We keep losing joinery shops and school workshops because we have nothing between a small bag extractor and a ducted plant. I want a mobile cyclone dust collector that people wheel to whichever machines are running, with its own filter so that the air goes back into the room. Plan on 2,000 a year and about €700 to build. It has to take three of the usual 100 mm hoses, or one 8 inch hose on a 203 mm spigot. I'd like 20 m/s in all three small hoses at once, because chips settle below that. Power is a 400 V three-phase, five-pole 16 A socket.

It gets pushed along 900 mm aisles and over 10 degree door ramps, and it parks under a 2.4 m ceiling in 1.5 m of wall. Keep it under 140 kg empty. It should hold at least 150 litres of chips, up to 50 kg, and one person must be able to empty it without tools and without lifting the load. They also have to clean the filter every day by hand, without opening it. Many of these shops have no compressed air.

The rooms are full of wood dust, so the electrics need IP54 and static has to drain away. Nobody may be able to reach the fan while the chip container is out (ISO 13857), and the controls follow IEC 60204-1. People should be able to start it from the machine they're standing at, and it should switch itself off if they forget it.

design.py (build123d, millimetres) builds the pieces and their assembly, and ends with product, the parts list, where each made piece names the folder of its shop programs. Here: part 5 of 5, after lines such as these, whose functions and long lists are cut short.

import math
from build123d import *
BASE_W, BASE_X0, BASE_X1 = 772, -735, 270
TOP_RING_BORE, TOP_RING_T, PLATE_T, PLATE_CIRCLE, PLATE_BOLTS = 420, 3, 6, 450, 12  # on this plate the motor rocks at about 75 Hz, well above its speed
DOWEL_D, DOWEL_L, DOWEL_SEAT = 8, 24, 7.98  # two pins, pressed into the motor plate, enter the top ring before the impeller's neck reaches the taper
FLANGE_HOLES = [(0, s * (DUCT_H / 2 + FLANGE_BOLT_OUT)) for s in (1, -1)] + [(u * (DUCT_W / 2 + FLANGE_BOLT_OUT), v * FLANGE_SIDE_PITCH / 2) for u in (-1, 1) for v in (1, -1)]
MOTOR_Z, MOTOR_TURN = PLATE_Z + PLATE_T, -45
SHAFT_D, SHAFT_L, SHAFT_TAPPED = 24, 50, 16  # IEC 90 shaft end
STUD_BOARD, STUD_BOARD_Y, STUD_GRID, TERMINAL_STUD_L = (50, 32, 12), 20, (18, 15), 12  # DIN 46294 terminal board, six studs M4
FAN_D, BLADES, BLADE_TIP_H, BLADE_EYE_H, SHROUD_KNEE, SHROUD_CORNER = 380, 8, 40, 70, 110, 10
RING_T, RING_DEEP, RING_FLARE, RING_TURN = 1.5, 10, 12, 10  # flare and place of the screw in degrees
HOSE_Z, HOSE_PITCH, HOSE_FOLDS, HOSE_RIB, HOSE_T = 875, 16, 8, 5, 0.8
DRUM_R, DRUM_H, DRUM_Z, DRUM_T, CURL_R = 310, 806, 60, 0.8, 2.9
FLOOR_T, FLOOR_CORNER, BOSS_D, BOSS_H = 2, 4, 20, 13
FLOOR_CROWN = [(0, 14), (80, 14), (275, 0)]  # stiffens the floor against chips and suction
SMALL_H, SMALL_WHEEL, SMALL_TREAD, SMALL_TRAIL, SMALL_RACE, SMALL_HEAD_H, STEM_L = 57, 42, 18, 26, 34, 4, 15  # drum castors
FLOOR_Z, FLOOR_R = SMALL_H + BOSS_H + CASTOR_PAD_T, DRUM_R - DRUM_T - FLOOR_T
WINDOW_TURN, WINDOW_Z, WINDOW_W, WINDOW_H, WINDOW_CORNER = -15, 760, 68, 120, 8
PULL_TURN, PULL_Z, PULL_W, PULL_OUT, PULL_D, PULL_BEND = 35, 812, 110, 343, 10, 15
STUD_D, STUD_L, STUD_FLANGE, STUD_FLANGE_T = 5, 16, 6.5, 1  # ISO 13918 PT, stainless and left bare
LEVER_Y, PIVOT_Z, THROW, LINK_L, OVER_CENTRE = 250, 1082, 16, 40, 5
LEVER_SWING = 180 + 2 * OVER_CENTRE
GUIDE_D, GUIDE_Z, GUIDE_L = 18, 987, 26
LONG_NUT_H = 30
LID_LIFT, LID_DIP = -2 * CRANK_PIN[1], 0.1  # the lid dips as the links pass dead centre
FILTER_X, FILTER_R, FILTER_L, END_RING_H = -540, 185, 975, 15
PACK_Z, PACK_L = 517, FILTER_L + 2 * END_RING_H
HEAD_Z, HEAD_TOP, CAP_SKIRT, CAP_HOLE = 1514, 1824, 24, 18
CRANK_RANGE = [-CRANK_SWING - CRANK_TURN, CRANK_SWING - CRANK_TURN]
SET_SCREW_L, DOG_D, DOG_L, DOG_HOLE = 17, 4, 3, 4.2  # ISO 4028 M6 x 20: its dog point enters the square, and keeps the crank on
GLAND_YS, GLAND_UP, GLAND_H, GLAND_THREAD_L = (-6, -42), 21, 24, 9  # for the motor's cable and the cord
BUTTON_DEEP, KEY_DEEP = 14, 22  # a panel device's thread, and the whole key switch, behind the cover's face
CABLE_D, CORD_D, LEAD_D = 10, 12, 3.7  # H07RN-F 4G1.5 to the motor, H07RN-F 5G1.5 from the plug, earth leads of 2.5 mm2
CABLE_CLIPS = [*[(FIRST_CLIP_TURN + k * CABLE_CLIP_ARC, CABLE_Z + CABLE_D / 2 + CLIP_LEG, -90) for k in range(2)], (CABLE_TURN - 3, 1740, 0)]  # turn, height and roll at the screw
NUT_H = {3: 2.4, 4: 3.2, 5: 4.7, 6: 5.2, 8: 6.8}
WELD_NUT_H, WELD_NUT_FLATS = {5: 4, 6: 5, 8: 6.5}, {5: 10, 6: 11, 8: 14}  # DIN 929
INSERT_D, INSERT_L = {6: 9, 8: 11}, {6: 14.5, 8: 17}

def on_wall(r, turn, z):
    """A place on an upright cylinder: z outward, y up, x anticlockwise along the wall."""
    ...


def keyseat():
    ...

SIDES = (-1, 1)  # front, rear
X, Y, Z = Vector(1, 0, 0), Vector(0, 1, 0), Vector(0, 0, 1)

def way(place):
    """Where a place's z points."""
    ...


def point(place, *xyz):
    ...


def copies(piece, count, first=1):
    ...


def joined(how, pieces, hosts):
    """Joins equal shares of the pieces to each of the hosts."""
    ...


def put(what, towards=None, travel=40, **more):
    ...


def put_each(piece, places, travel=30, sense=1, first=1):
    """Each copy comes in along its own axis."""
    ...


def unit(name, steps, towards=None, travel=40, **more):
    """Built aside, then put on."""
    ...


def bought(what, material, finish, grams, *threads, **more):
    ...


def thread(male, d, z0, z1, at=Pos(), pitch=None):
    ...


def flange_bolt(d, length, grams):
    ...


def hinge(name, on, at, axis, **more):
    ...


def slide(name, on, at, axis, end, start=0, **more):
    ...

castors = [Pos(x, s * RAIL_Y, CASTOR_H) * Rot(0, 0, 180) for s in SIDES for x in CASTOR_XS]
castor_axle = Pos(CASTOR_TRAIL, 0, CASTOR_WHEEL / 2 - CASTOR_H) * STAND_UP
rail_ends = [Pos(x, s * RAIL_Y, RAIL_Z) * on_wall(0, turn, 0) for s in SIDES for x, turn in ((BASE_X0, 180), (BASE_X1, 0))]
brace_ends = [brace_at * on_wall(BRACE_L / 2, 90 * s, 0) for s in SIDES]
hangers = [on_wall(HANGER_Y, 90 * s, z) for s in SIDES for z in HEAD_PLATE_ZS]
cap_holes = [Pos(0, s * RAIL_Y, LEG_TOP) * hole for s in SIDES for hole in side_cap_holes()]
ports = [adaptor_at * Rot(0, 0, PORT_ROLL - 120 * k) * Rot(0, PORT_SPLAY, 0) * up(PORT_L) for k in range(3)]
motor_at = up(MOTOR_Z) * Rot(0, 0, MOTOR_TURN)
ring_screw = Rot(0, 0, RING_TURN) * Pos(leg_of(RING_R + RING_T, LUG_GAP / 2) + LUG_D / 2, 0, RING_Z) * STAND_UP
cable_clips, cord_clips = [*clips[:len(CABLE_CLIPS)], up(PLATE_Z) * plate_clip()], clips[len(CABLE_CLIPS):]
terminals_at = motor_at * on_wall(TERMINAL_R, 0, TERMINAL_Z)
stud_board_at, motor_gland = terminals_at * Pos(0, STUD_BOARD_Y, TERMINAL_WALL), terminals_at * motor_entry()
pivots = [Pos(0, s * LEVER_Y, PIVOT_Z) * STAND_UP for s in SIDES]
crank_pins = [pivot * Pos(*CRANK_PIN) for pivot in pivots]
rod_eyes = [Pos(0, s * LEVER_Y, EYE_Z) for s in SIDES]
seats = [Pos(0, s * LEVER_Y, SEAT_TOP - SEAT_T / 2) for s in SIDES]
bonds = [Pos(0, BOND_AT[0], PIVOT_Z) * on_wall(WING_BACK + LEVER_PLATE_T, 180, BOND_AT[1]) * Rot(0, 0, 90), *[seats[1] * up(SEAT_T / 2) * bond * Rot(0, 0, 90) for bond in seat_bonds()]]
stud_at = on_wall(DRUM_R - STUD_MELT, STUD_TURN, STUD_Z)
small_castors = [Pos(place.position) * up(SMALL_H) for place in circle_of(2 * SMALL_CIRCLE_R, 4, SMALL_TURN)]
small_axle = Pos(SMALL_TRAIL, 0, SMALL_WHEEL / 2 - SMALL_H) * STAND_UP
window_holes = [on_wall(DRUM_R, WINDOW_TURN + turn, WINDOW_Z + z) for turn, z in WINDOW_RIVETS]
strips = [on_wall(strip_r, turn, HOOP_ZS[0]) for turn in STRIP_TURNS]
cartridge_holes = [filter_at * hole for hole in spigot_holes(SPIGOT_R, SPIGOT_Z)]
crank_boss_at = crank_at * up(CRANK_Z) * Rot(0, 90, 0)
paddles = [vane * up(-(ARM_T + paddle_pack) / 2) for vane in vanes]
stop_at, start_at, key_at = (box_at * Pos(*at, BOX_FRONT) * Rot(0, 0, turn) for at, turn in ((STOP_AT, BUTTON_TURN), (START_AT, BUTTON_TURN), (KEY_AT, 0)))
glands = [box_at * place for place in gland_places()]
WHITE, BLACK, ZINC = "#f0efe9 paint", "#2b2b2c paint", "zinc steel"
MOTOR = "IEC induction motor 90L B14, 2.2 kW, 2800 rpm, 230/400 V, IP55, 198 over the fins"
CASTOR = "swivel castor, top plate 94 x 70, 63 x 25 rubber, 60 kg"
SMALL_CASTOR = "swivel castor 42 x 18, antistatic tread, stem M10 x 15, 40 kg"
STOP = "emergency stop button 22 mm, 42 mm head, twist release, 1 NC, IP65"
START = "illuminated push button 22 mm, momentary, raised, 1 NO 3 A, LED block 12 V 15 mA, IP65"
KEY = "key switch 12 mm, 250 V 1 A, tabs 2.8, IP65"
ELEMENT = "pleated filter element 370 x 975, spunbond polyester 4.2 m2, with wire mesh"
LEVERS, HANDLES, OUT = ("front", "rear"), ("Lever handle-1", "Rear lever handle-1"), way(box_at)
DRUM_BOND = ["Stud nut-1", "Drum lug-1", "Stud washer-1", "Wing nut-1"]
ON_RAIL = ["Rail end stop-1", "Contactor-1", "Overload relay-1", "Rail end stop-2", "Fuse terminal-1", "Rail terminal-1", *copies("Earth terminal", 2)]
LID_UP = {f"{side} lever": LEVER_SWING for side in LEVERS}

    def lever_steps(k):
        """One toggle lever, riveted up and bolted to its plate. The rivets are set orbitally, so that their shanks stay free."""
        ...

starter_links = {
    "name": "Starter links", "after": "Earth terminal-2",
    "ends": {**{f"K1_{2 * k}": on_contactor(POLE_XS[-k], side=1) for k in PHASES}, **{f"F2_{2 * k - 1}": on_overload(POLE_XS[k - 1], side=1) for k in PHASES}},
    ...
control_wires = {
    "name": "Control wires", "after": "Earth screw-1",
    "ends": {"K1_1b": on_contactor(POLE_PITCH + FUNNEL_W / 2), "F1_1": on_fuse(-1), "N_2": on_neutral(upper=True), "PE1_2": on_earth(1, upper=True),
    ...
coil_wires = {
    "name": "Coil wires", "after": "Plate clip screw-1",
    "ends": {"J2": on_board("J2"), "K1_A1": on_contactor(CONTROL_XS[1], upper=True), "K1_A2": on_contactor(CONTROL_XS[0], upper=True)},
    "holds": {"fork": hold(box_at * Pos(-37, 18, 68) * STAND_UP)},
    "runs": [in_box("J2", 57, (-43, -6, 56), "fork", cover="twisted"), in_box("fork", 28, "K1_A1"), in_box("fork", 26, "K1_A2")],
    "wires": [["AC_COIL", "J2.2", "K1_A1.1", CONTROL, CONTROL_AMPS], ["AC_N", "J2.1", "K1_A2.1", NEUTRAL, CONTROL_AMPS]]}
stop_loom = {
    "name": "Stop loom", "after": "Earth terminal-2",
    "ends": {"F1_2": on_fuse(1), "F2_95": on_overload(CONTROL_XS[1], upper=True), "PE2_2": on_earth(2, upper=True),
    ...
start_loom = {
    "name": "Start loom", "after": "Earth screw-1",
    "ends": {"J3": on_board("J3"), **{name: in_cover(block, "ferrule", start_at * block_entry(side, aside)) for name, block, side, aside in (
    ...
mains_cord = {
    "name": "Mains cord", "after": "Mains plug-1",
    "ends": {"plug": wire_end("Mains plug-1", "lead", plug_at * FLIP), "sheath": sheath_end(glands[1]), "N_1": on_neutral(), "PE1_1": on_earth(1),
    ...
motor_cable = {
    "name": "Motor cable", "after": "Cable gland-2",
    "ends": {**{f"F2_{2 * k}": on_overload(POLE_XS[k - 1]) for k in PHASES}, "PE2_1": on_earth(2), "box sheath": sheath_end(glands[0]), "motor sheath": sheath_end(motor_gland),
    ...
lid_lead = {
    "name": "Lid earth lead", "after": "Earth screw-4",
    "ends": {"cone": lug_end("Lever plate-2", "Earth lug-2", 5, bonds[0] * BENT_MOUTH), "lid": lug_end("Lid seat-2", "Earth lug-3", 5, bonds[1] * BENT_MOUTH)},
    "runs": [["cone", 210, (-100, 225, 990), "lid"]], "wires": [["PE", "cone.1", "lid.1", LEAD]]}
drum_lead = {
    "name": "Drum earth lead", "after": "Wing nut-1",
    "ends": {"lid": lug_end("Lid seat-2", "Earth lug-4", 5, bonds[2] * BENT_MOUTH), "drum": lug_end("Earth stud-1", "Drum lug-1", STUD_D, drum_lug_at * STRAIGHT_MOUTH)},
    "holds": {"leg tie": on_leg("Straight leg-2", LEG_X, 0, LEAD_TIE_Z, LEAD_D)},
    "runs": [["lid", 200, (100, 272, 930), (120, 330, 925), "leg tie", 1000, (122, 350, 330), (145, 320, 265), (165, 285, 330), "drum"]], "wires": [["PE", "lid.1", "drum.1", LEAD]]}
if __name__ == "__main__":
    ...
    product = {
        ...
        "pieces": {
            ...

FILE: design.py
            "Motor terminal stud": bought(MOTOR, "brass", "brass", 2, thread(True, 4, NUT_H[4], TERMINAL_STUD_L)),
            "Star link": bought(MOTOR, "brass", "brass", 2),
            "Terminal washer": bought(MOTOR, "spring steel", ZINC, 0.2),
            "Terminal nut": bought(MOTOR, "brass", "brass", 0.8, thread(False, 4, 0, NUT_H[4])),
            "Motor earth screw": bought(MOTOR, ZINC, ZINC, 1.9, thread(True, 4, 0, -10)),
            "Motor shaft": bought(MOTOR, "steel C45", "steel", 1800, thread(False, 8, -SHAFT_L, SHAFT_TAPPED - SHAFT_L)),
            "Motor key": bought("parallel key DIN6885 A 8 x 7 x 40, steel C45", "steel C45", "bright steel", 17),
            "Plate dowel": {"bought": f"ISO2338 {DOWEL_D}x{DOWEL_L}", "finish": "bright steel"},
            "Castor plate": bought(CASTOR, ZINC, ZINC, 140),
            "Castor fork": bought(CASTOR, ZINC, ZINC, 95),
            "Castor wheel": bought(CASTOR, "rubber", "black rubber", 70),
            "Drum castor head": bought(SMALL_CASTOR, ZINC, ZINC, 37, thread(True, 10, 0, STEM_L)),
            "Drum castor fork": bought(SMALL_CASTOR, ZINC, ZINC, 57),
            "Drum castor wheel": bought(SMALL_CASTOR, "rubber", "black rubber", 26),
            "Pleats": bought(ELEMENT, "polyester fabric", "#c9c9c9", 1100),
            "Filter mesh": bought(ELEMENT, ZINC, ZINC, 930),
            "Hose": bought("wire-reinforced PVC hose 304 x 128", "PVC", "#9c9c9c plastic", 350, flexible=True),
            "Hose clamp": bought("double-wire hose clamp 12-1/2 in", ZINC, ZINC, 110),
            "Liner": bought("antistatic polyethylene liner bag 980 x 1200, with four vents of 12", "LDPE", "clear", 220, flexible=True),
            "Dust bag": bought("polyethylene bag, 600 wide laid flat, 500 long", "LDPE", "#d6d6d8 plastic", 60, flexible=True),
            "Bag clamp": bought("quick-release band clamp 378 x 18, yellow zinc", "mild steel", "brass", 210),
            "Inlet tape": bought("self-adhesive foam tape 25 x 2 x 650", "foam", "dark grey", 4),
            "Hose tape": bought("self-adhesive foam tape 25 x 3 x 970", "foam", "dark grey", 9),
            "Bag tape": bought("self-adhesive foam tape 20 x 3 x 1180", "foam", "dark grey", 9),
            "Seat mount": bought("shouldered anti-vibration bush 23 x 12, neck 17 x 2.5, 70 Shore A", "rubber NBR", "black rubber", 1.5),
            "Lid gasket": bought("self-adhesive tubular sponge seal 17 x 16 x 1930, wall 2", "rubber EPDM", "black rubber", 125),
            "Cartridge seal": bought("self-adhesive EPDM sponge seal, D-profile 9 x 6.5 x 1155", "foam", "black rubber", 12),
            "Cover seal": bought("closed-cell EPDM sponge cord 2 x 735", "foam", "black rubber", 0.6),
            "Cover washer": bought("sealing washer 3.6 x 7 x 0.8, nylon", "pa6", "white plastic", 0.03),
            "Box O-ring": {"bought": "ORING 16x1.5", "material": "rubber NBR", "finish": "black rubber"},
            "Rail plug": bought("tube end plug 70 x 30 x 1.5", "polyethylene", "black plastic", 12),
            "Brace plug": bought("tube end plug 20 x 20 x 1.5", "polyethylene", "light grey plastic", 2),
            "Castor bolt": flange_bolt(8, 20, 17), "Foot bolt": flange_bolt(8, 25, 19), "Duct bolt": flange_bolt(8, 20, 17), "Impeller bolt": flange_bolt(8, 20, 17),
            "Hanger bolt": flange_bolt(8, 16, 16), "Motor bolt": flange_bolt(8, 16, 16), "Brace bolt": flange_bolt(6, 20, 9), "Vortex bolt": flange_bolt(6, 10, 7), "Shaft bolt": flange_bolt(6, 12, 7),
            "Gasket washer": bought("plain washer DIN 1441, 9 x 16 x 2, zinc steel", ZINC, ZINC, 2.1),
            "Duct nut": bought("serrated flange nut M8, class 8, zinc plated, DIN 6923", "steel, class 8", ZINC, 8, thread(False, 8, 0, 8)),
            **{f"Rivet nut M{d}": bought(f"blind rivet nut M{d}, small head, steel", ZINC, ZINC, d - 3, thread(False, d, 8 - INSERT_L[d], -INSERT_L[d])) for d in (6, 8)},
            **{f"Weld nut M{d}": bought(f"hexagon weld nut M{d}, DIN 929", "mild steel", WHITE, d - 3, thread(False, d, 0, WELD_NUT_H[d])) for d in WELD_NUT_H},
            "Castor nut": bought(f"round weld nut M10, {BOSS_D} x {BOSS_H}", "mild steel", BLACK, 25, thread(False, 10, 0, BOSS_H)),
            "Adjusting nut": bought("coupling nut M10 x 30, DIN 6334", ZINC, ZINC, 42, thread(False, 10, 0, LONG_NUT_H)),
            "Lifting eye": bought("eye bolt DIN580 M8, 140 kg, yellow zinc", "forged steel C15E", "brass", 50, thread(True, 8, -13, 0)),
            "Window rivet": bought("closed-end blind rivet 3.2 x 8, dome, aluminium, grip 2 to 3.5, ISO 15973", "aluminium AlMg3.5", "aluminium", 0.3, set=True),
            "Shaft washer": bought("large or penny washer ISO7093 M6, 18 x 1.6, zinc steel", ZINC, ZINC, 2.8),
            "Crank set screw": bought("hexagon socket set screw with dog point M6 x 20, 45H, ISO 4028", "steel, class 12.9", "blackened steel", 3.2, thread(True, 6, 0, -SET_SCREW_L)),
            "Lower bush": bought("flanged sintered bush 12 x 18 x 12, flange 24 x 3", "sintered bronze SINT-A50, oil-soaked", "bronze, brass-coloured", 15),
            **{name: {"bought": size, "finish": ZINC} for name, size in {
                "Plate screw": "ISO7380 M8x20", "Wing screw": "ISO7380 M6x16", "Lever nut": "ISO7040 M6", "Rod lock nut": "ISO4035 M10",
                "Pivot rivet": "RIVET 5x11.4", "Link rivet": "RIVET 5x19.2", "Seat washer": "ISO7089 M10", "Adaptor screw": "ISO7045 M5x10", "Side cap screw": "TAPPING 3.5x9.5",
                "Cage screw": "ISO7045 M3x12", "Cage nut": "ISO4032 M3", "Support screw": "ISO7045 M5x16", "Cartridge screw": "ISO7380 M5x10",
                "Bearing screw": "ISO7380 M5x20", "Bearing nut": "ISO7040 M5", "Seal washer": "ISO7089 M6", "Paddle bolt": "ISO4017 M6x20", "Paddle nut": "ISO7040 M6",
                "Box screw": "ISO7045 M5x12", "Earth screw": "ISO7045 M5x10", "Stud nut": "ISO4032 M5", "Wing nut": "DIN315 M5",
                "Board screw": "TAPPING 2.9x9.5", "Tie mount screw": "TAPPING 2.9x9.5", "Cover screw": "TAPPING 3.5x13", "Clip screw": "TAPPING 4.2x9.5", "Plate clip screw": "ISO7045 M4x8"}.items()},
            **{name: {"bought": size, "finish": "blackened steel"} for name, size in {
                "Clamp screw": "ISO4762 M8x55", "Clamp nut": "ISO7040 M8", "Crank lock nut": "ISO4035 M6"}.items()},
            "Mounting rail": bought("top-hat rail 35 x 7.5 x 130, EN 60715", ZINC, ZINC, 48),
            "Contactor": bought("contactor 3-pole 9 A 400 V, coil 230 V AC, pole clamps for two wires of 1.5 mm2", "PA6-GF30 V0", "light grey plastic", 260),
            "Overload relay": bought("thermal overload relay 4 to 6 A, 1 NC, rail mounted", "PA6-GF30 V0", "light grey plastic", 150),
            "Rail terminal": bought("twin rail terminal 2.5 mm2, neutral", "PA6-GF30 V0", "blue plastic", 10),
            "Earth terminal": bought("twin rail earth terminal 2.5 mm2, clamped and bonded to the rail", "PA6-GF30 V0", "green plastic", 12),
            "Fuse terminal": bought("rail fuse terminal with fuse 5 x 20, T 1 A 250 V", "PA6-GF30 V0", "black plastic", 18),
            "Rail end stop": bought("snap-on end stop for a 35 mm rail, 6 wide", "PA6-GF30 V0", "grey plastic", 4),
            "Tie mount": bought("screw-on cable tie mount 13 x 8 x 6, hole 3.2, for ties 2.5 wide", "PA6 V0", "white plastic", 0.4),
            **{name: bought("ring terminal M5 for 1.5 to 2.5 mm2, tinned copper", "copper", ZINC, 1.5) for name in ("Earth lug", "Drum lug")},
            "Motor lug": bought("ring terminal M4 for 1.5 to 2.5 mm2, tinned copper", "copper", ZINC, 1.1),
            **{name: bought("spring lock washer M5, DIN 127 B, 5.1 x 9.2 x 1.2", ZINC, ZINC, 0.4) for name in ("Earth washer", "Stud washer")},
            "Earth stud": bought(f"weld stud M{STUD_D} x {STUD_L}, ISO 13918 PT, stainless A2-50", "stainless steel 304", "stainless steel", 2.2, thread(True, STUD_D, 2, STUD_L)),
            "Earth tag": bought("earthing tag M12 with a bent tab 4.8 x 0.5, tinned brass", "brass", ZINC, 0.8),
            "Stop ring": bought(STOP, "pa6", "#e3d23c plastic", 7),
            "Stop body": bought(STOP, "pa6", "black plastic", 13, thread(True, 22, -1, -BUTTON_DEEP, pitch=1.5)),
            "Stop button": bought(STOP, "pa6", "#c8283a plastic", 14),
            "Stop nut": bought(STOP, "pa6", "grey plastic", 4, thread(False, 22, 0, 6, pitch=1.5)),
            "Stop contacts": bought(STOP, "pa6", "grey plastic", 17),
            "Start body": bought(START, "pa6", "black plastic", 12, thread(True, 22, -1, -BUTTON_DEEP, pitch=1.5)),
            "Start button": bought(START, "pc", "#2f9e3a plastic", 3),
            "Start nut": bought(START, "pa6", "grey plastic", 4, thread(False, 22, 0, 6, pitch=1.5)),
            "Start contacts": bought(START, "pa6", "grey plastic", 17),
            "Start lamp": bought(START, "pa6", "grey plastic", 10),
            "Key switch": bought(KEY, "zinc", "chrome", 10, thread(True, 12, -1, -BUTTON_DEEP, pitch=1)),
            "Key contacts": bought(KEY, "pa6", "black plastic", 1),
            "Safety key": bought(KEY, "zinc", "black plastic", 5),
            "Key switch nut": bought(KEY, "zinc", ZINC, 2, thread(False, 12, 0, 3, pitch=1)),
            **{name: bought(f"cable gland M20 x 1.5 for {d} mm cable, nylon, IP68", "pa6", "black plastic", 12, thread(True, 20, 0, -GLAND_THREAD_L, pitch=1.5))
               for name, d in (("Cable gland", CABLE_D), ("Cord gland", CORD_D))},
            "Gland nut": bought("locknut M20 x 1.5 for a cable gland, nylon", "pa6", "black plastic", 2, thread(False, 20, 0, 5, pitch=1.5)),
            "Cable clip": bought("nylon P-clip 10 mm, 10 wide, M4, black", "pa6", "black plastic", 0.85, flexible=True),
            "Cord clip": bought("nylon P-clip 12 mm, 10 wide, M4, black", "pa6", "black plastic", 0.95, flexible=True),
            "Mains plug": bought("mains plug IEC 60309, 16 A 400 V, five poles, supplied on its 5 m cord", "pa6", "red plastic", 170),
        },
        "bodies": {
            "frame": [],
            "fan": ["Motor shaft-1", "Motor key-1", "Hub-1", "Backplate-1", *copies("Impeller vane", BLADES), "Shroud-1", "Impeller washer-1", "Impeller bolt-1"],
            "crank": ["Cleaner shaft-1", "Shaft washer-1", "Shaft bolt-1", *copies("Paddle arm", 4), *copies("Paddle", 2), *copies("Backing strip", 4), *copies("Paddle bolt", 8),
                      *copies("Paddle nut", 8), "Crank-1", "Crank boss-1", "Crank set screw-1", "Crank lock nut-1", "Crank grip-1"],
            **{f"{side} lever": [HANDLES[k - 1], f"Lever grip-{k}"] for k, side in enumerate(LEVERS, 1)},
            **{f"{side} links": [name for piece in ("Link", "Spacer", "Link rivet") for name in copies(piece, 2, 2 * k - 1)] for k, side in enumerate(LEVERS, 1)},
            **{f"{side} rod": [f"Lift rod-{k}", f"Rod lock nut-{k}", f"Seat sleeve-{k}", *copies("Seat washer", 2, 2 * k - 1), f"Adjusting nut-{k}"] for k, side in enumerate(LEVERS, 1)},
            "lid": ["Lid-1", "Lid collar-1", "Lid gasket-1", "Hose tape-1", "Hose clamp-1", *copies("Lid seat", 2), *copies("Seat mount", 4),
                    *[name for piece in ("Earth lug", "Earth washer", "Earth screw") for name in copies(piece, 2, 3)]],
            "drum": ["Drum shell-1", "Drum floor-1", "Handle pad-1", "Drum handle-1", "Window-1", *copies("Window rivet", 10), "Earth stud-1", *DRUM_BOND,
                     *copies("Castor pad", 4), *copies("Castor nut", 4), *copies("Drum castor head", 4), "Liner-1",
                     *copies("Cage hoop", 3), *copies("Long strip", 4), *copies("Short strip", 4), *copies("Cage screw", 24), *copies("Cage nut", 24)],
            **{f"{piece.lower()} {k}": [f"{piece}-{k}"] for piece in ("Castor fork", "Castor wheel", "Drum castor fork", "Drum castor wheel") for k in range(1, 5)},
            "front cap": ["Port cap-1"], "rear cap": ["Port cap-2"], "start": ["Start button-1"], "stop": ["Stop button-1"], "key": ["Safety key-1"],
        },
        "joins": [
            # MIG on tube, plate, the round nuts and those of the thick motor plate; TIG on sheet; projection welds on the other nuts, and a stud weld
            *[[member, rail, "weld"] for member in copies("Cross member", 2) for rail in copies("Rail", 2)], ["Drum stop-1", "Cross member-2", "weld"],
            *[join for leg in ("Straight leg", "Cranked leg") for ties in (copies("Foot bar", 2), copies("Head plate", 4)) for join in joined("weld", ties, copies(leg, 2))],
            *joined("weld", copies("Brace pad", 2), ["Brace-1"]),
            *joined("weld", ["Top ring-1", "Divider-1", "Inlet-1", "Outlet duct-1", *copies("Hanger", 4), "Box bracket-1"], ["Barrel-1"]),
            *joined("weld", copies("Duct flange", 2), ["Outlet duct-1", "Filter duct-1"]),
            *joined("weld", copies("Weld nut M8", 12), ["Top ring-1"]),
            *joined("weld", copies("Weld nut M8", 8, 13), copies("Hanger", 4)),
            *joined("weld", copies("Weld nut M8", 2, 21), ["Motor plate-1"]),
            *joined("weld", copies("Weld nut M6", 4), ["Divider-1"]),
            ["Weld nut M5-1", "Inlet-1", "weld"], *joined("weld", copies("Weld nut M5", 5, 2), ["Box bracket-1"]), *joined("weld", copies("Weld nut M5", 4, 7), copies("Support tab", 2)),
            *joined("weld", ["Vortex tube-1", "Vortex taper-1"], ["Vortex flange-1"]), ["Impeller guard-1", "Vortex tube-1", "weld"],
            *joined("weld", ["Hub-1", *copies("Impeller vane", BLADES)], ["Backplate-1"]),
            *joined("weld", copies("Impeller vane", BLADES), ["Shroud-1"]),
            *joined("weld", copies("Clamp lug", 2), ["Clamp ring-1"]),
            *joined("weld", ["Cone collar-1", *copies("Lever plate", 2), *copies("Lever gusset", 2)], ["Cone-1"]),
            *joined("weld", copies("Lever gusset", 2), copies("Lever plate", 2)),
            *joined("weld", copies("Right wing", 2), copies("Guide sleeve", 2)),
            *joined("weld", copies("Left wing", 2), copies("Guide sleeve", 2)),
            *joined("weld", ["Lid collar-1", *copies("Lid seat", 2)], ["Lid-1"]),
            *joined("weld", ["Drum floor-1", "Handle pad-1"], ["Drum shell-1"]), ["Drum handle-1", "Handle pad-1", "weld"],
            *joined("weld", copies("Castor nut", 4), copies("Castor pad", 4)), *joined("weld", copies("Castor pad", 4), ["Drum floor-1"]), ["Earth stud-1", "Drum shell-1", "weld"],
            *joined("weld", ["Filter duct-1", "Filter cap-1"], ["Filter head-1"]),
            *joined("weld", ["End ring-1", *copies("Weld nut M5", 4, 11)], ["Cartridge collar-1"]),
            *joined("weld", ["Foot ring-1", *copies("Support tab", 2)], ["Bag collar-1"]),
            *joined("weld", copies("Paddle arm", 4), ["Cleaner shaft-1"]),
            ["Crank boss-1", "Crank-1", "weld"],
            # the branches are hot-plate welded to each other, then spin-welded onto the sleeve's tongue
            *[[f"Adaptor branch-{k + 1}", other, "weld"] for k in range(3) for other in ("Adaptor sleeve-1", f"Adaptor branch-{(k + 1) % 3 + 1}")],
            # inserts, plugs and grips
            *joined("crimp", copies("Rivet nut M8", 16), copies("Rail", 2)),
            *joined("crimp", copies("Rivet nut M8", 6, 17), copies("Rail", 2)),
            *joined("crimp", copies("Rivet nut M6", 4), copies("Cranked leg", 2)),
            *joined("press", copies("Rail plug", 4), copies("Rail", 2)),
            *joined("press", copies("Brace plug", 2), ["Brace-1"]),
            *joined("press", copies("Lever grip", 2), HANDLES),
            ["Crank grip-1", "Crank-1", "press"], ["Lower bush-1", "Shaft support-1", "press"], *joined("press", copies("Plate dowel", 2), ["Motor plate-1"]),
            ["Motor key-1", "Motor shaft-1", "press"],  # a transition fit, N9/h9, drawn size on size; the hub shuts the key in
            *joined("snap", ON_RAIL, ["Mounting rail-1"]),
            # self-adhesive seals; the window is bedded in neutral silicone, and the pleats are potted in polyurethane
            ["Window-1", "Drum shell-1", "glue"], ["Cartridge seal-1", "Cartridge collar-1", "glue"],
            *joined("glue", ["Inlet tape-1", "Plate gasket-1", "Cone gasket-1", "Lid gasket-1", "Duct gasket-1", "Hose tape-1", "Hose tape-2", "Bag tape-1"],
                    ["Inlet-1", "Top ring-1", "Cone-1", "Lid-1", "Duct flange-1", "Lid collar-1", "Cone collar-1", "Bag collar-1"]),
            *[join for hosts in (["End ring-1", "Foot ring-1"], ["Pleats-1"], ["Filter mesh-1"]) for join in joined("glue", copies("Potting", 2), hosts)],
            # bands, and what lies in the drum
            ["Hose clamp-1", "Hose tape-1", "clamp"],  # the hose's lower end lies between these two and is what they grip
            ["Hose clamp-2", "Hose-1", "clamp"], ["Hose-1", "Hose tape-2", "clamp"],
            ["Bag clamp-1", "Dust bag-1", "clamp"], ["Dust bag-1", "Bag tape-1", "clamp"],
            ["Liner-1", "Drum floor-1", "rests"], ["Cage hoop-1", "Liner-1", "rests"],
        ],
        "joints": [
            hinge("fan", "frame", [0, 0, MOTOR_Z], Z),
            hinge("crank", "frame", [FILTER_X, 0, HEAD_TOP], Z, range=CRANK_RANGE),
            *[hinge(f"{side} lever", "frame", pivot.position, -Y, range=[0, LEVER_SWING]) for side, pivot in zip(LEVERS, pivots)],
            *[hinge(f"{side} links", f"{side} lever", pin.position, -Y) for side, pin in zip(LEVERS, crank_pins)],
            *[slide(f"{side} rod", "frame", [0, s * LEVER_Y, GUIDE_Z], Z, LID_LIFT + LID_DIP, -LID_DIP) for side, s in zip(LEVERS, SIDES)],
            hinge("lid", "rear rod", seats[1].position, X),  # the lid has no pin: it tilts in its rubber mounts
            slide("drum", "frame", [0, 0, DRUM_Z], X, 750, after=LID_UP, comes_out=True),  # it has no guide, and rolls freely on its castors
            *[joint for name, on, places, axle in (("castor", "frame", castors, castor_axle), ("drum castor", "drum", small_castors, small_axle)) for k, place in enumerate(places, 1)
              for joint in (hinge(f"{name} fork {k}", on, place.position, Z), hinge(f"{name} wheel {k}", f"{name} fork {k}", (place * axle).position, way(place * axle)))],
            *[slide(f"{side} cap", "frame", port.position, way(port), 40, loose=True) for side, port in zip(LEVERS, ports)],  # stretched on; about 20 N pulls one off
            slide("start", "frame", start_at.position, -OUT, 4),
            slide("stop", "frame", stop_at.position, -OUT, 5),  # it latches in, and a twist lets it go
            hinge("key", "frame", key_at.position, OUT, range=[0, 90]),  # turned off, it also pulls out
        ],
        "loops": [*[{"between": [f"{side} links", f"{side} rod"], "at": eye.position, "axis": Y} for side, eye in zip(LEVERS, rod_eyes)],
                  {"between": ["lid", "front rod"], "type": "slot", "at": seats[0].position, "axis": X, "along": Y}],  # there is no slot: the rubber gives 1 as the lid tilts
        "stops": [*[{"joint": f"{side} lever", "at": at, "between": [f"Spacer-{2 * k}", f"Right wing-{k}"]} for k, side in enumerate(LEVERS, 1) for at in (0, LEVER_SWING)],
                  *[{"joint": "crank", "at": at, "between": ["Crank-1", "Duct flange-1"]} for at in CRANK_RANGE],
                  {"joint": "drum", "at": 0, "between": ["Drum shell-1", "Drum stop-1"]}],
        "springs": [{"copy": "Hose-1", "from": ["frame", [0, 0, HOSE_Z + HOSE_FOLDS * HOSE_PITCH]], "to": ["lid", [0, 0, HOSE_Z]]}],  # it only folds, and returns nothing
        "plucks": [["Pleats-1", paddle] for paddle in copies("Paddle", 2)],  # the paddle's edge bends as well as the pleat
        # 2.2 kW at 2800 rpm, direct; the peak is the starting torque
        "drives": [{"joint": "fan", "by": ["Motor housing-1", "Motor shaft-1"], "rated": 7.5, "peak": 18, "speed": 2800 * 6, "brake": False}],
        "carries": [{"on": ["Drum floor-1"], "newtons": 500}],
        "tools": [{"on": "Drum floor-1", "at": [0, 0, FLOOR_Z + FLOOR_CROWN[0][1] + FLOOR_T], "payload_kg": 50}],
        # Supply: 400 V three-phase with neutral and earth, 5 A, from the 16 A plug by the mains cord to the contactor K1 and the rail terminals N and PE1.
        # Motor M1: 2.2 kW in star, from K1 by the starter links to the overload relay F2, and on by the motor cable.
        # Earth: the rail joins PE1 and PE2, which bond the motor, the key switch, and the housing by a screw of its own on bare steel.
        # Control: 230 V, 0.1 A, from L1 by the control wires to the fuse F1, T 1 A; by the stop loom through key switch S1 and stop button S2 to the
        # contact 95-96 of F2; by the control wires to the board's J1. The board's relay feeds the coil of K1 from J2 by the coil wires.
        # Start button S3: 12 V from the board's J3, 17 mA with its lamp, by the start loom. The board also takes the radio signal and runs the timer.
        # Pressed again S3 steps the timer, held while the key is turned on it pairs a handset, and its lamp shows both. The handset is not drawn
        # Static: cone, filter and cleaner are earthed through bare lips, rings and the bronze bush. The lid earth lead bridges the hose, and the drum earth lead runs on to the drum's stud.
        # It stays on while the drum is rolled out and its liner changed; the wing nut frees it to wheel the drum away.
        # The cage's weight presses the antistatic liner onto the bare border of the drum's floor, which drains both.
        # Isolator: the plug. Interlocks: none; the lid opens on the fixed guard in the vortex tube.
        # The wires' ways
        "harnesses": [starter_links, control_wires, stop_loom, start_loom, mains_cord, motor_cable, coil_wires, lid_lead, drum_lead],
        "order": [
            # Each weldment is coated before anything is fitted to it, and the impeller is then balanced to G6.3.
            # Thread-locker goes on the plate, box and support screws, the lifting eyes and the drum castors' stems; it also seals those in the motor plate.
            # base and stands
            put(copies("Cross member", 2)), put("Rail-1", -Y), put("Rail-2", Y), put("Drum stop-1", -Z),
            put(copies("Rivet nut M8", 16), -Z), put(copies("Rivet nut M8", 6, 17), Z), *put_each("Rail plug", rail_ends),
            *[put([f"Castor {part}-{k}" for part in ("plate", "fork", "wheel")], -Z) for k in range(1, 5)], put(copies("Castor bolt", 16), -Z, 100),
            *[step for k, s in enumerate(SIDES, 1) for step in unit(f"stand {k}", [
                put(f"Foot bar-{k}"), put([f"Straight leg-{k}", f"Cranked leg-{k}"], Z), put(copies("Head plate", 2, 2 * k - 1), -s * Y), put(copies("Rivet nut M6", 2, 2 * k - 1), Z)], Z)],
            put(copies("Foot bolt", 6), Z),

            *unit("brace", [put("Brace-1"), put(copies("Brace pad", 2), -Z), *put_each("Brace plug", brace_ends)], Z), put(copies("Brace bolt", 4), Z),
            # housing
            *unit("housing", [
                put("Barrel-1"),
                *unit("divider", [put("Divider-1"), put(copies("Weld nut M6", 4), -Z)], Z, 320),
                *unit("inlet", [put("Inlet-1"), put("Weld nut M5-1", path=[-20 * Y, 40 * X])], X, 250), put("Outlet duct-1", -X), put("Duct flange-1", -X),
                *unit("top ring", [put("Top ring-1"), put(copies("Weld nut M8", 12), -Z)], Z),
                *[step for k, hanger in enumerate(hangers, 1) for step in unit(f"hanger {k}", [put(f"Hanger-{k}"), put(copies("Weld nut M8", 2, 11 + 2 * k), -way(hanger), 110)], way(hanger))],
                *unit("box bracket", [put("Box bracket-1"), put(copies("Weld nut M5", 5, 2), -OUT)], OUT)], Z, 320),
            put(copies("Hanger bolt", 4), -Y), put(copies("Hanger bolt", 4, 5), Y), put(copies("Side cap", 2), Z), *put_each("Side cap screw", cap_holes),
            # a gauge in the top ring's dowel holes centres the taper's mouth while its bolts are tightened
            *unit("vortex tube", [put("Vortex flange-1"), put("Vortex taper-1", Z), put("Vortex tube-1", -Z), put("Impeller guard-1", -Z)], Z, 520), put(copies("Vortex bolt", 4), Z, 320),
            # fan: before the filter goes on, it is turned by hand, and a 1.5 feeler is tried round its eye through the outlet
            put("Plate gasket-1", Z), put(copies("Gasket washer", PLATE_BOLTS), Z),
            *unit("fan unit", [
                put("Motor plate-1"), put(copies("Weld nut M8", 2, 21), -Z), put(copies("Plate dowel", 2), -Z), put(copies("Lifting eye", 2), Z),
                put(["Motor housing-1", "Motor shaft-1", "Motor cowl-1", "Motor rating plate-1", "Motor terminal box-1", "Motor terminal board-1", *copies("Motor terminal stud", 6),
                     "Star link-1", *copies("Terminal washer", 3, 4), *copies("Terminal nut", 3, 4)], Z, 70), put(copies("Motor bolt", 4), -Z),
                put("Motor key-1", path=[8 * way(motor_at * keyseat()), -60 * Z]),
                *unit("impeller", [put("Hub-1"), put("Backplate-1", -Z), put(copies("Impeller vane", BLADES), -Z), put("Shroud-1", -Z)], -Z, 70),
                put("Impeller washer-1", -Z, 60), put("Impeller bolt-1", -Z, 70)], Z, 120),
            put(copies("Plate screw", PLATE_BOLTS), Z),
            # cone
            *unit("cone", [put("Cone-1"), put("Cone collar-1", -Z), *[put(f"Lever {piece}-{k}", s * Y, 80) for piece in ("plate", "gusset") for k, s in enumerate(SIDES, 1)],
                           put("Cone gasket-1", Z), put("Hose tape-2", in_place="wound")], -Z, 60),
            *unit("ring clamp", [put("Clamp ring-1"), put(copies("Clamp lug", 2), X)], in_place="opened"),
            put("Clamp spacer-1", way(on_wall(0, RING_TURN, 0))), put("Clamp screw-1", way(ring_screw), 70), put("Clamp nut-1", -way(ring_screw)),  # the band is tapped home all round; 10 N m on the spacer
            # filter: with bag and crank off, four screws free the cartridge, which drops out of the head with the cleaner in it
            put("Duct gasket-1", -X), put(copies("Gasket washer", len(FLANGE_HOLES), PLATE_BOLTS + 1), -X),
            *unit("filter", [
                put("Filter head-1"), put("Filter duct-1", X), put("Duct flange-2", X), put("Filter cap-1", Z),
                put("Shaft seal-1", -Z, 340), put(copies("Seal washer", 4), -Z, 340),
                put("Top bearing-1", -Z, 340), put(copies("Bearing screw", 4), Z), put(copies("Bearing nut", 4), -Z, 340),
                *unit("cartridge", [
                    put("Cartridge collar-1"), *put_each("Weld nut M5", cartridge_holes, first=11), put("End ring-1", -Z),
                    put(["Pleats-1", "Filter mesh-1"], -Z), put("Potting-1", in_place="poured"),  # upside down
                    *unit("filter foot", [
                        put("Bag collar-1"), *[step for k in (1, 2) for step in unit(f"tab {k}", [put(f"Support tab-{k}"), put(copies("Weld nut M5", 2, 5 + 2 * k), Z)], -Z)],
                        put("Foot ring-1", Z)], -Z), put("Potting-2", in_place="poured"), put("Cartridge seal-1", in_place="wound")], -Z, 60),
                *put_each("Cartridge screw", cartridge_holes),
                *unit("cleaner", [
                    put("Cleaner shaft-1"), put(copies("Paddle arm", 2), way(crank_boss_at)), put(copies("Paddle arm", 2, 3), -way(crank_boss_at)),
                    *[step for k, paddle in enumerate(paddles) for step in (
                        put(f"Backing strip-{2 * k + 1}", -way(paddle)), put(f"Paddle-{k + 1}", -way(paddle)), put(f"Backing strip-{2 * k + 2}", -way(paddle)),
                        put(copies("Paddle bolt", 4, 4 * k + 1), -way(paddle)), put(copies("Paddle nut", 4, 4 * k + 1), way(paddle)))]], -Z, 1400),
                *unit("support", [put("Shaft support-1"), put("Lower bush-1", Z)], -Z), put(copies("Support screw", 4), -Z),
                put("Shaft washer-1", -Z), put("Shaft bolt-1", -Z),
                *unit("crank", [put("Crank-1"), put("Crank boss-1", way(crank_boss_at)), put("Crank grip-1", -Z, 90)], Z),
                put("Crank set screw-1", way(crank_boss_at)), put("Crank lock nut-1", way(crank_boss_at)),
                put("Bag tape-1", in_place="wound"), put("Dust bag-1", -Z), put("Bag clamp-1", -Z, 400)], -X, 100),
            *[put(f"Duct {piece}-{k}", path=[out * X, (150 if y > 0 else -150) * Y]) for k, (y, _) in enumerate(FLANGE_HOLES, 1) for piece, out in (("bolt", -22), ("nut", 14))],
            # inlet
            put("Inlet tape-1", in_place="wound"), *unit("adaptor", [put("Adaptor sleeve-1"), *put_each("Adaptor branch", ports)], X, 60),
            put("Adaptor screw-1", Y), *put_each("Port cap", ports[:2]),
            # switch box: links and looms are laid first, and the cores of cord and motor cable go over them
            *unit("switch box", [put("Switch box-1"), put(copies("Tie mount", 4), OUT, 50), put(copies("Tie mount screw", 4), OUT, 50), put(copies("Box O-ring", 5), -OUT)], OUT),
            put("Mounting rail-1", OUT, 50), put(copies("Box screw", 4), OUT, 60), put("Control board-1", OUT, 50), put(copies("Board screw", 4), OUT, 50),
            put(["Cable gland-1", "Cord gland-1"], way(glands[0])), put(copies("Gland nut", 2), path=[-8 * way(glands[0]), 50 * OUT]),
            *[put(device, OUT, 50) for device in ON_RAIL], put("Earth lug-1", OUT, 50), put("Earth washer-1", OUT, 50), put("Earth screw-1", OUT, 60),
            # cord and motor cable: the clips are sprung round them and screwed down
            put("Mains plug-1", Y, 200), *put_each("Cord clip", cord_clips), *put_each("Clip screw", cord_clips, first=len(CABLE_CLIPS) + 1),
            put("Cable gland-2", way(motor_gland)), *put_each("Cable clip", cable_clips), *put_each("Clip screw", cable_clips[:-1]), put("Plate clip screw-1", Z),
            *[put(pieces, way(terminals_at), 50) for pieces in (
                copies("Motor lug", 4), [*copies("Terminal washer", 3), "Terminal washer-7"], [*copies("Terminal nut", 3), "Motor earth screw-1"],
                "Terminal lid gasket-1", "Motor terminal lid-1", copies("Terminal lid screw", 4))],
            # the cover is held under the box while its looms are connected and tied, and is then swung up and shut
            *unit("switch cover", [
                put("Switch cover-1"), put(copies("Tie mount", 2, 5), -OUT, 50), put(copies("Tie mount screw", 2, 5), -OUT, 50), put("Cover seal-1", -OUT),
                put("Stop ring-1", OUT), put(["Stop body-1", "Stop button-1"], OUT), put(["Start body-1", "Start button-1"], OUT), put(["Key switch-1", "Key contacts-1", "Safety key-1"], OUT),
                put("Earth tag-1", -OUT, 60), put(["Stop nut-1", "Start nut-1", "Key switch nut-1"], -OUT, 60), put(["Stop contacts-1", "Start contacts-1", "Start lamp-1"], -OUT, 60)], OUT, 60),
            put(copies("Cover washer", 4), OUT, 70), put(copies("Cover screw", 4), OUT, 70),
            # drum, lid and levers
            *unit("drum", [
                put("Drum shell-1"), put("Earth stud-1", way(stud_at)),
                *unit("drum floor", [put("Drum floor-1"), *[step for k in range(1, 5) for step in unit(f"castor pad {k}", [put(f"Castor pad-{k}"), put(f"Castor nut-{k}", -Z)], -Z)]], -Z),
                *[put(piece, way(on_wall(0, PULL_TURN, 0))) for piece in ("Handle pad-1", "Drum handle-1")],
                put("Window-1", path=[-20 * way(on_wall(0, WINDOW_TURN, 0)), 220 * Z]), *put_each("Window rivet", window_holes),
                *[put([f"Drum castor {part}-{k}" for part in ("head", "fork", "wheel")], -Z) for k in range(1, 5)], put("Liner-1", Z, 800),
                *unit("cage", [
                    put(copies("Cage hoop", 3)), put([*copies("Long strip", 4), *copies("Short strip", 4)], Z, 650),
                    *[step for k, strip in enumerate(strips) for step in (put(copies("Cage screw", 3, 3 * k + 1), way(strip)), put(copies("Cage nut", 3, 3 * k + 1), -way(strip)))]], Z, 800),
                *unit("lid", [put("Lid-1"), put(["Lid collar-1", *copies("Lid seat", 2)], Z), put("Lid gasket-1", -Z), put("Hose tape-1", in_place="wound"),
                              *[put(f"Seat mount-{2 * k}", path=[-10 * Z, 90 * s * Y]) for k, s in enumerate(SIDES, 1)], put(["Seat mount-1", "Seat mount-3"], Z),
                              put(copies("Seat sleeve", 2), Z), put(["Seat washer-1", "Seat washer-3"], Z)], Z)], X, 750),
            put("Hose-1", X, 400), put(copies("Hose clamp", 2), in_place="opened"), *lever_steps(1), *lever_steps(2),
            *[step for piece in ("Earth lug", "Earth washer", "Earth screw") for step in put_each(piece, bonds, first=2)], *[put(piece, way(stud_at)) for piece in DRUM_BOND],
        ],
        "show": [
            {"move": {"start": 4}, "seconds": 0.2},
            {"move": {"start": 0, "fan": -1440}, "seconds": 1.2, "steady": True},
            {"move": {"stop": 5}, "seconds": 0.2},
            {"move": {"crank": 150}, "seconds": 0.6},
            {"move": {"crank": -60}, "seconds": 0.7},
            {"move": {"crank": 0}, "seconds": 0.3},
            *[{"move": {f"{side} lever": LEVER_SWING}, "seconds": 0.5} for side in LEVERS],
            {"move": {"drum": 700}, "seconds": 1},
            {"move": {"drum": 0}, "seconds": 1},
            {"move": {"front lever": 0, "rear lever": 0, "stop": 0}, "seconds": 0.7},
        ],
        "spec": {
            "size": [1450, BASE_W, 2235], "grams": 110000,
            "volts": 400, "watts": 2200, "ip": 54,
            "work": [{"drive": f"{side} lever", "by": "hand", "out": f"{side} rod", "travel": 30, "newtons": 150} for side in LEVERS],
            "loads": [{"joint": "crank", "newtons": 50}, *[{"joint": f"{side} lever", "newtons": 100} for side in LEVERS], {"joint": "fan", "newton_metres": 18}],
            "flows": [{"of": "air", "bar": 0.017, "in": point(ports[2], 0, 0, -10), "out": [FILTER_X, 40, PACK_Z + PACK_L - 100], "bore": BLADE_TIP_H}],  # impeller and guard are the narrowest places
            "mates": [["Motor plate-1", "PCD 115"], ["Hub-1", "keyed hub 24"], ["Switch cover-1", "22 hole", start_at.position, OUT],
                      ["Inlet-1", "hose spigot 203"], ["Adaptor branch-3", "hose spigot 100"]],
        },
    }
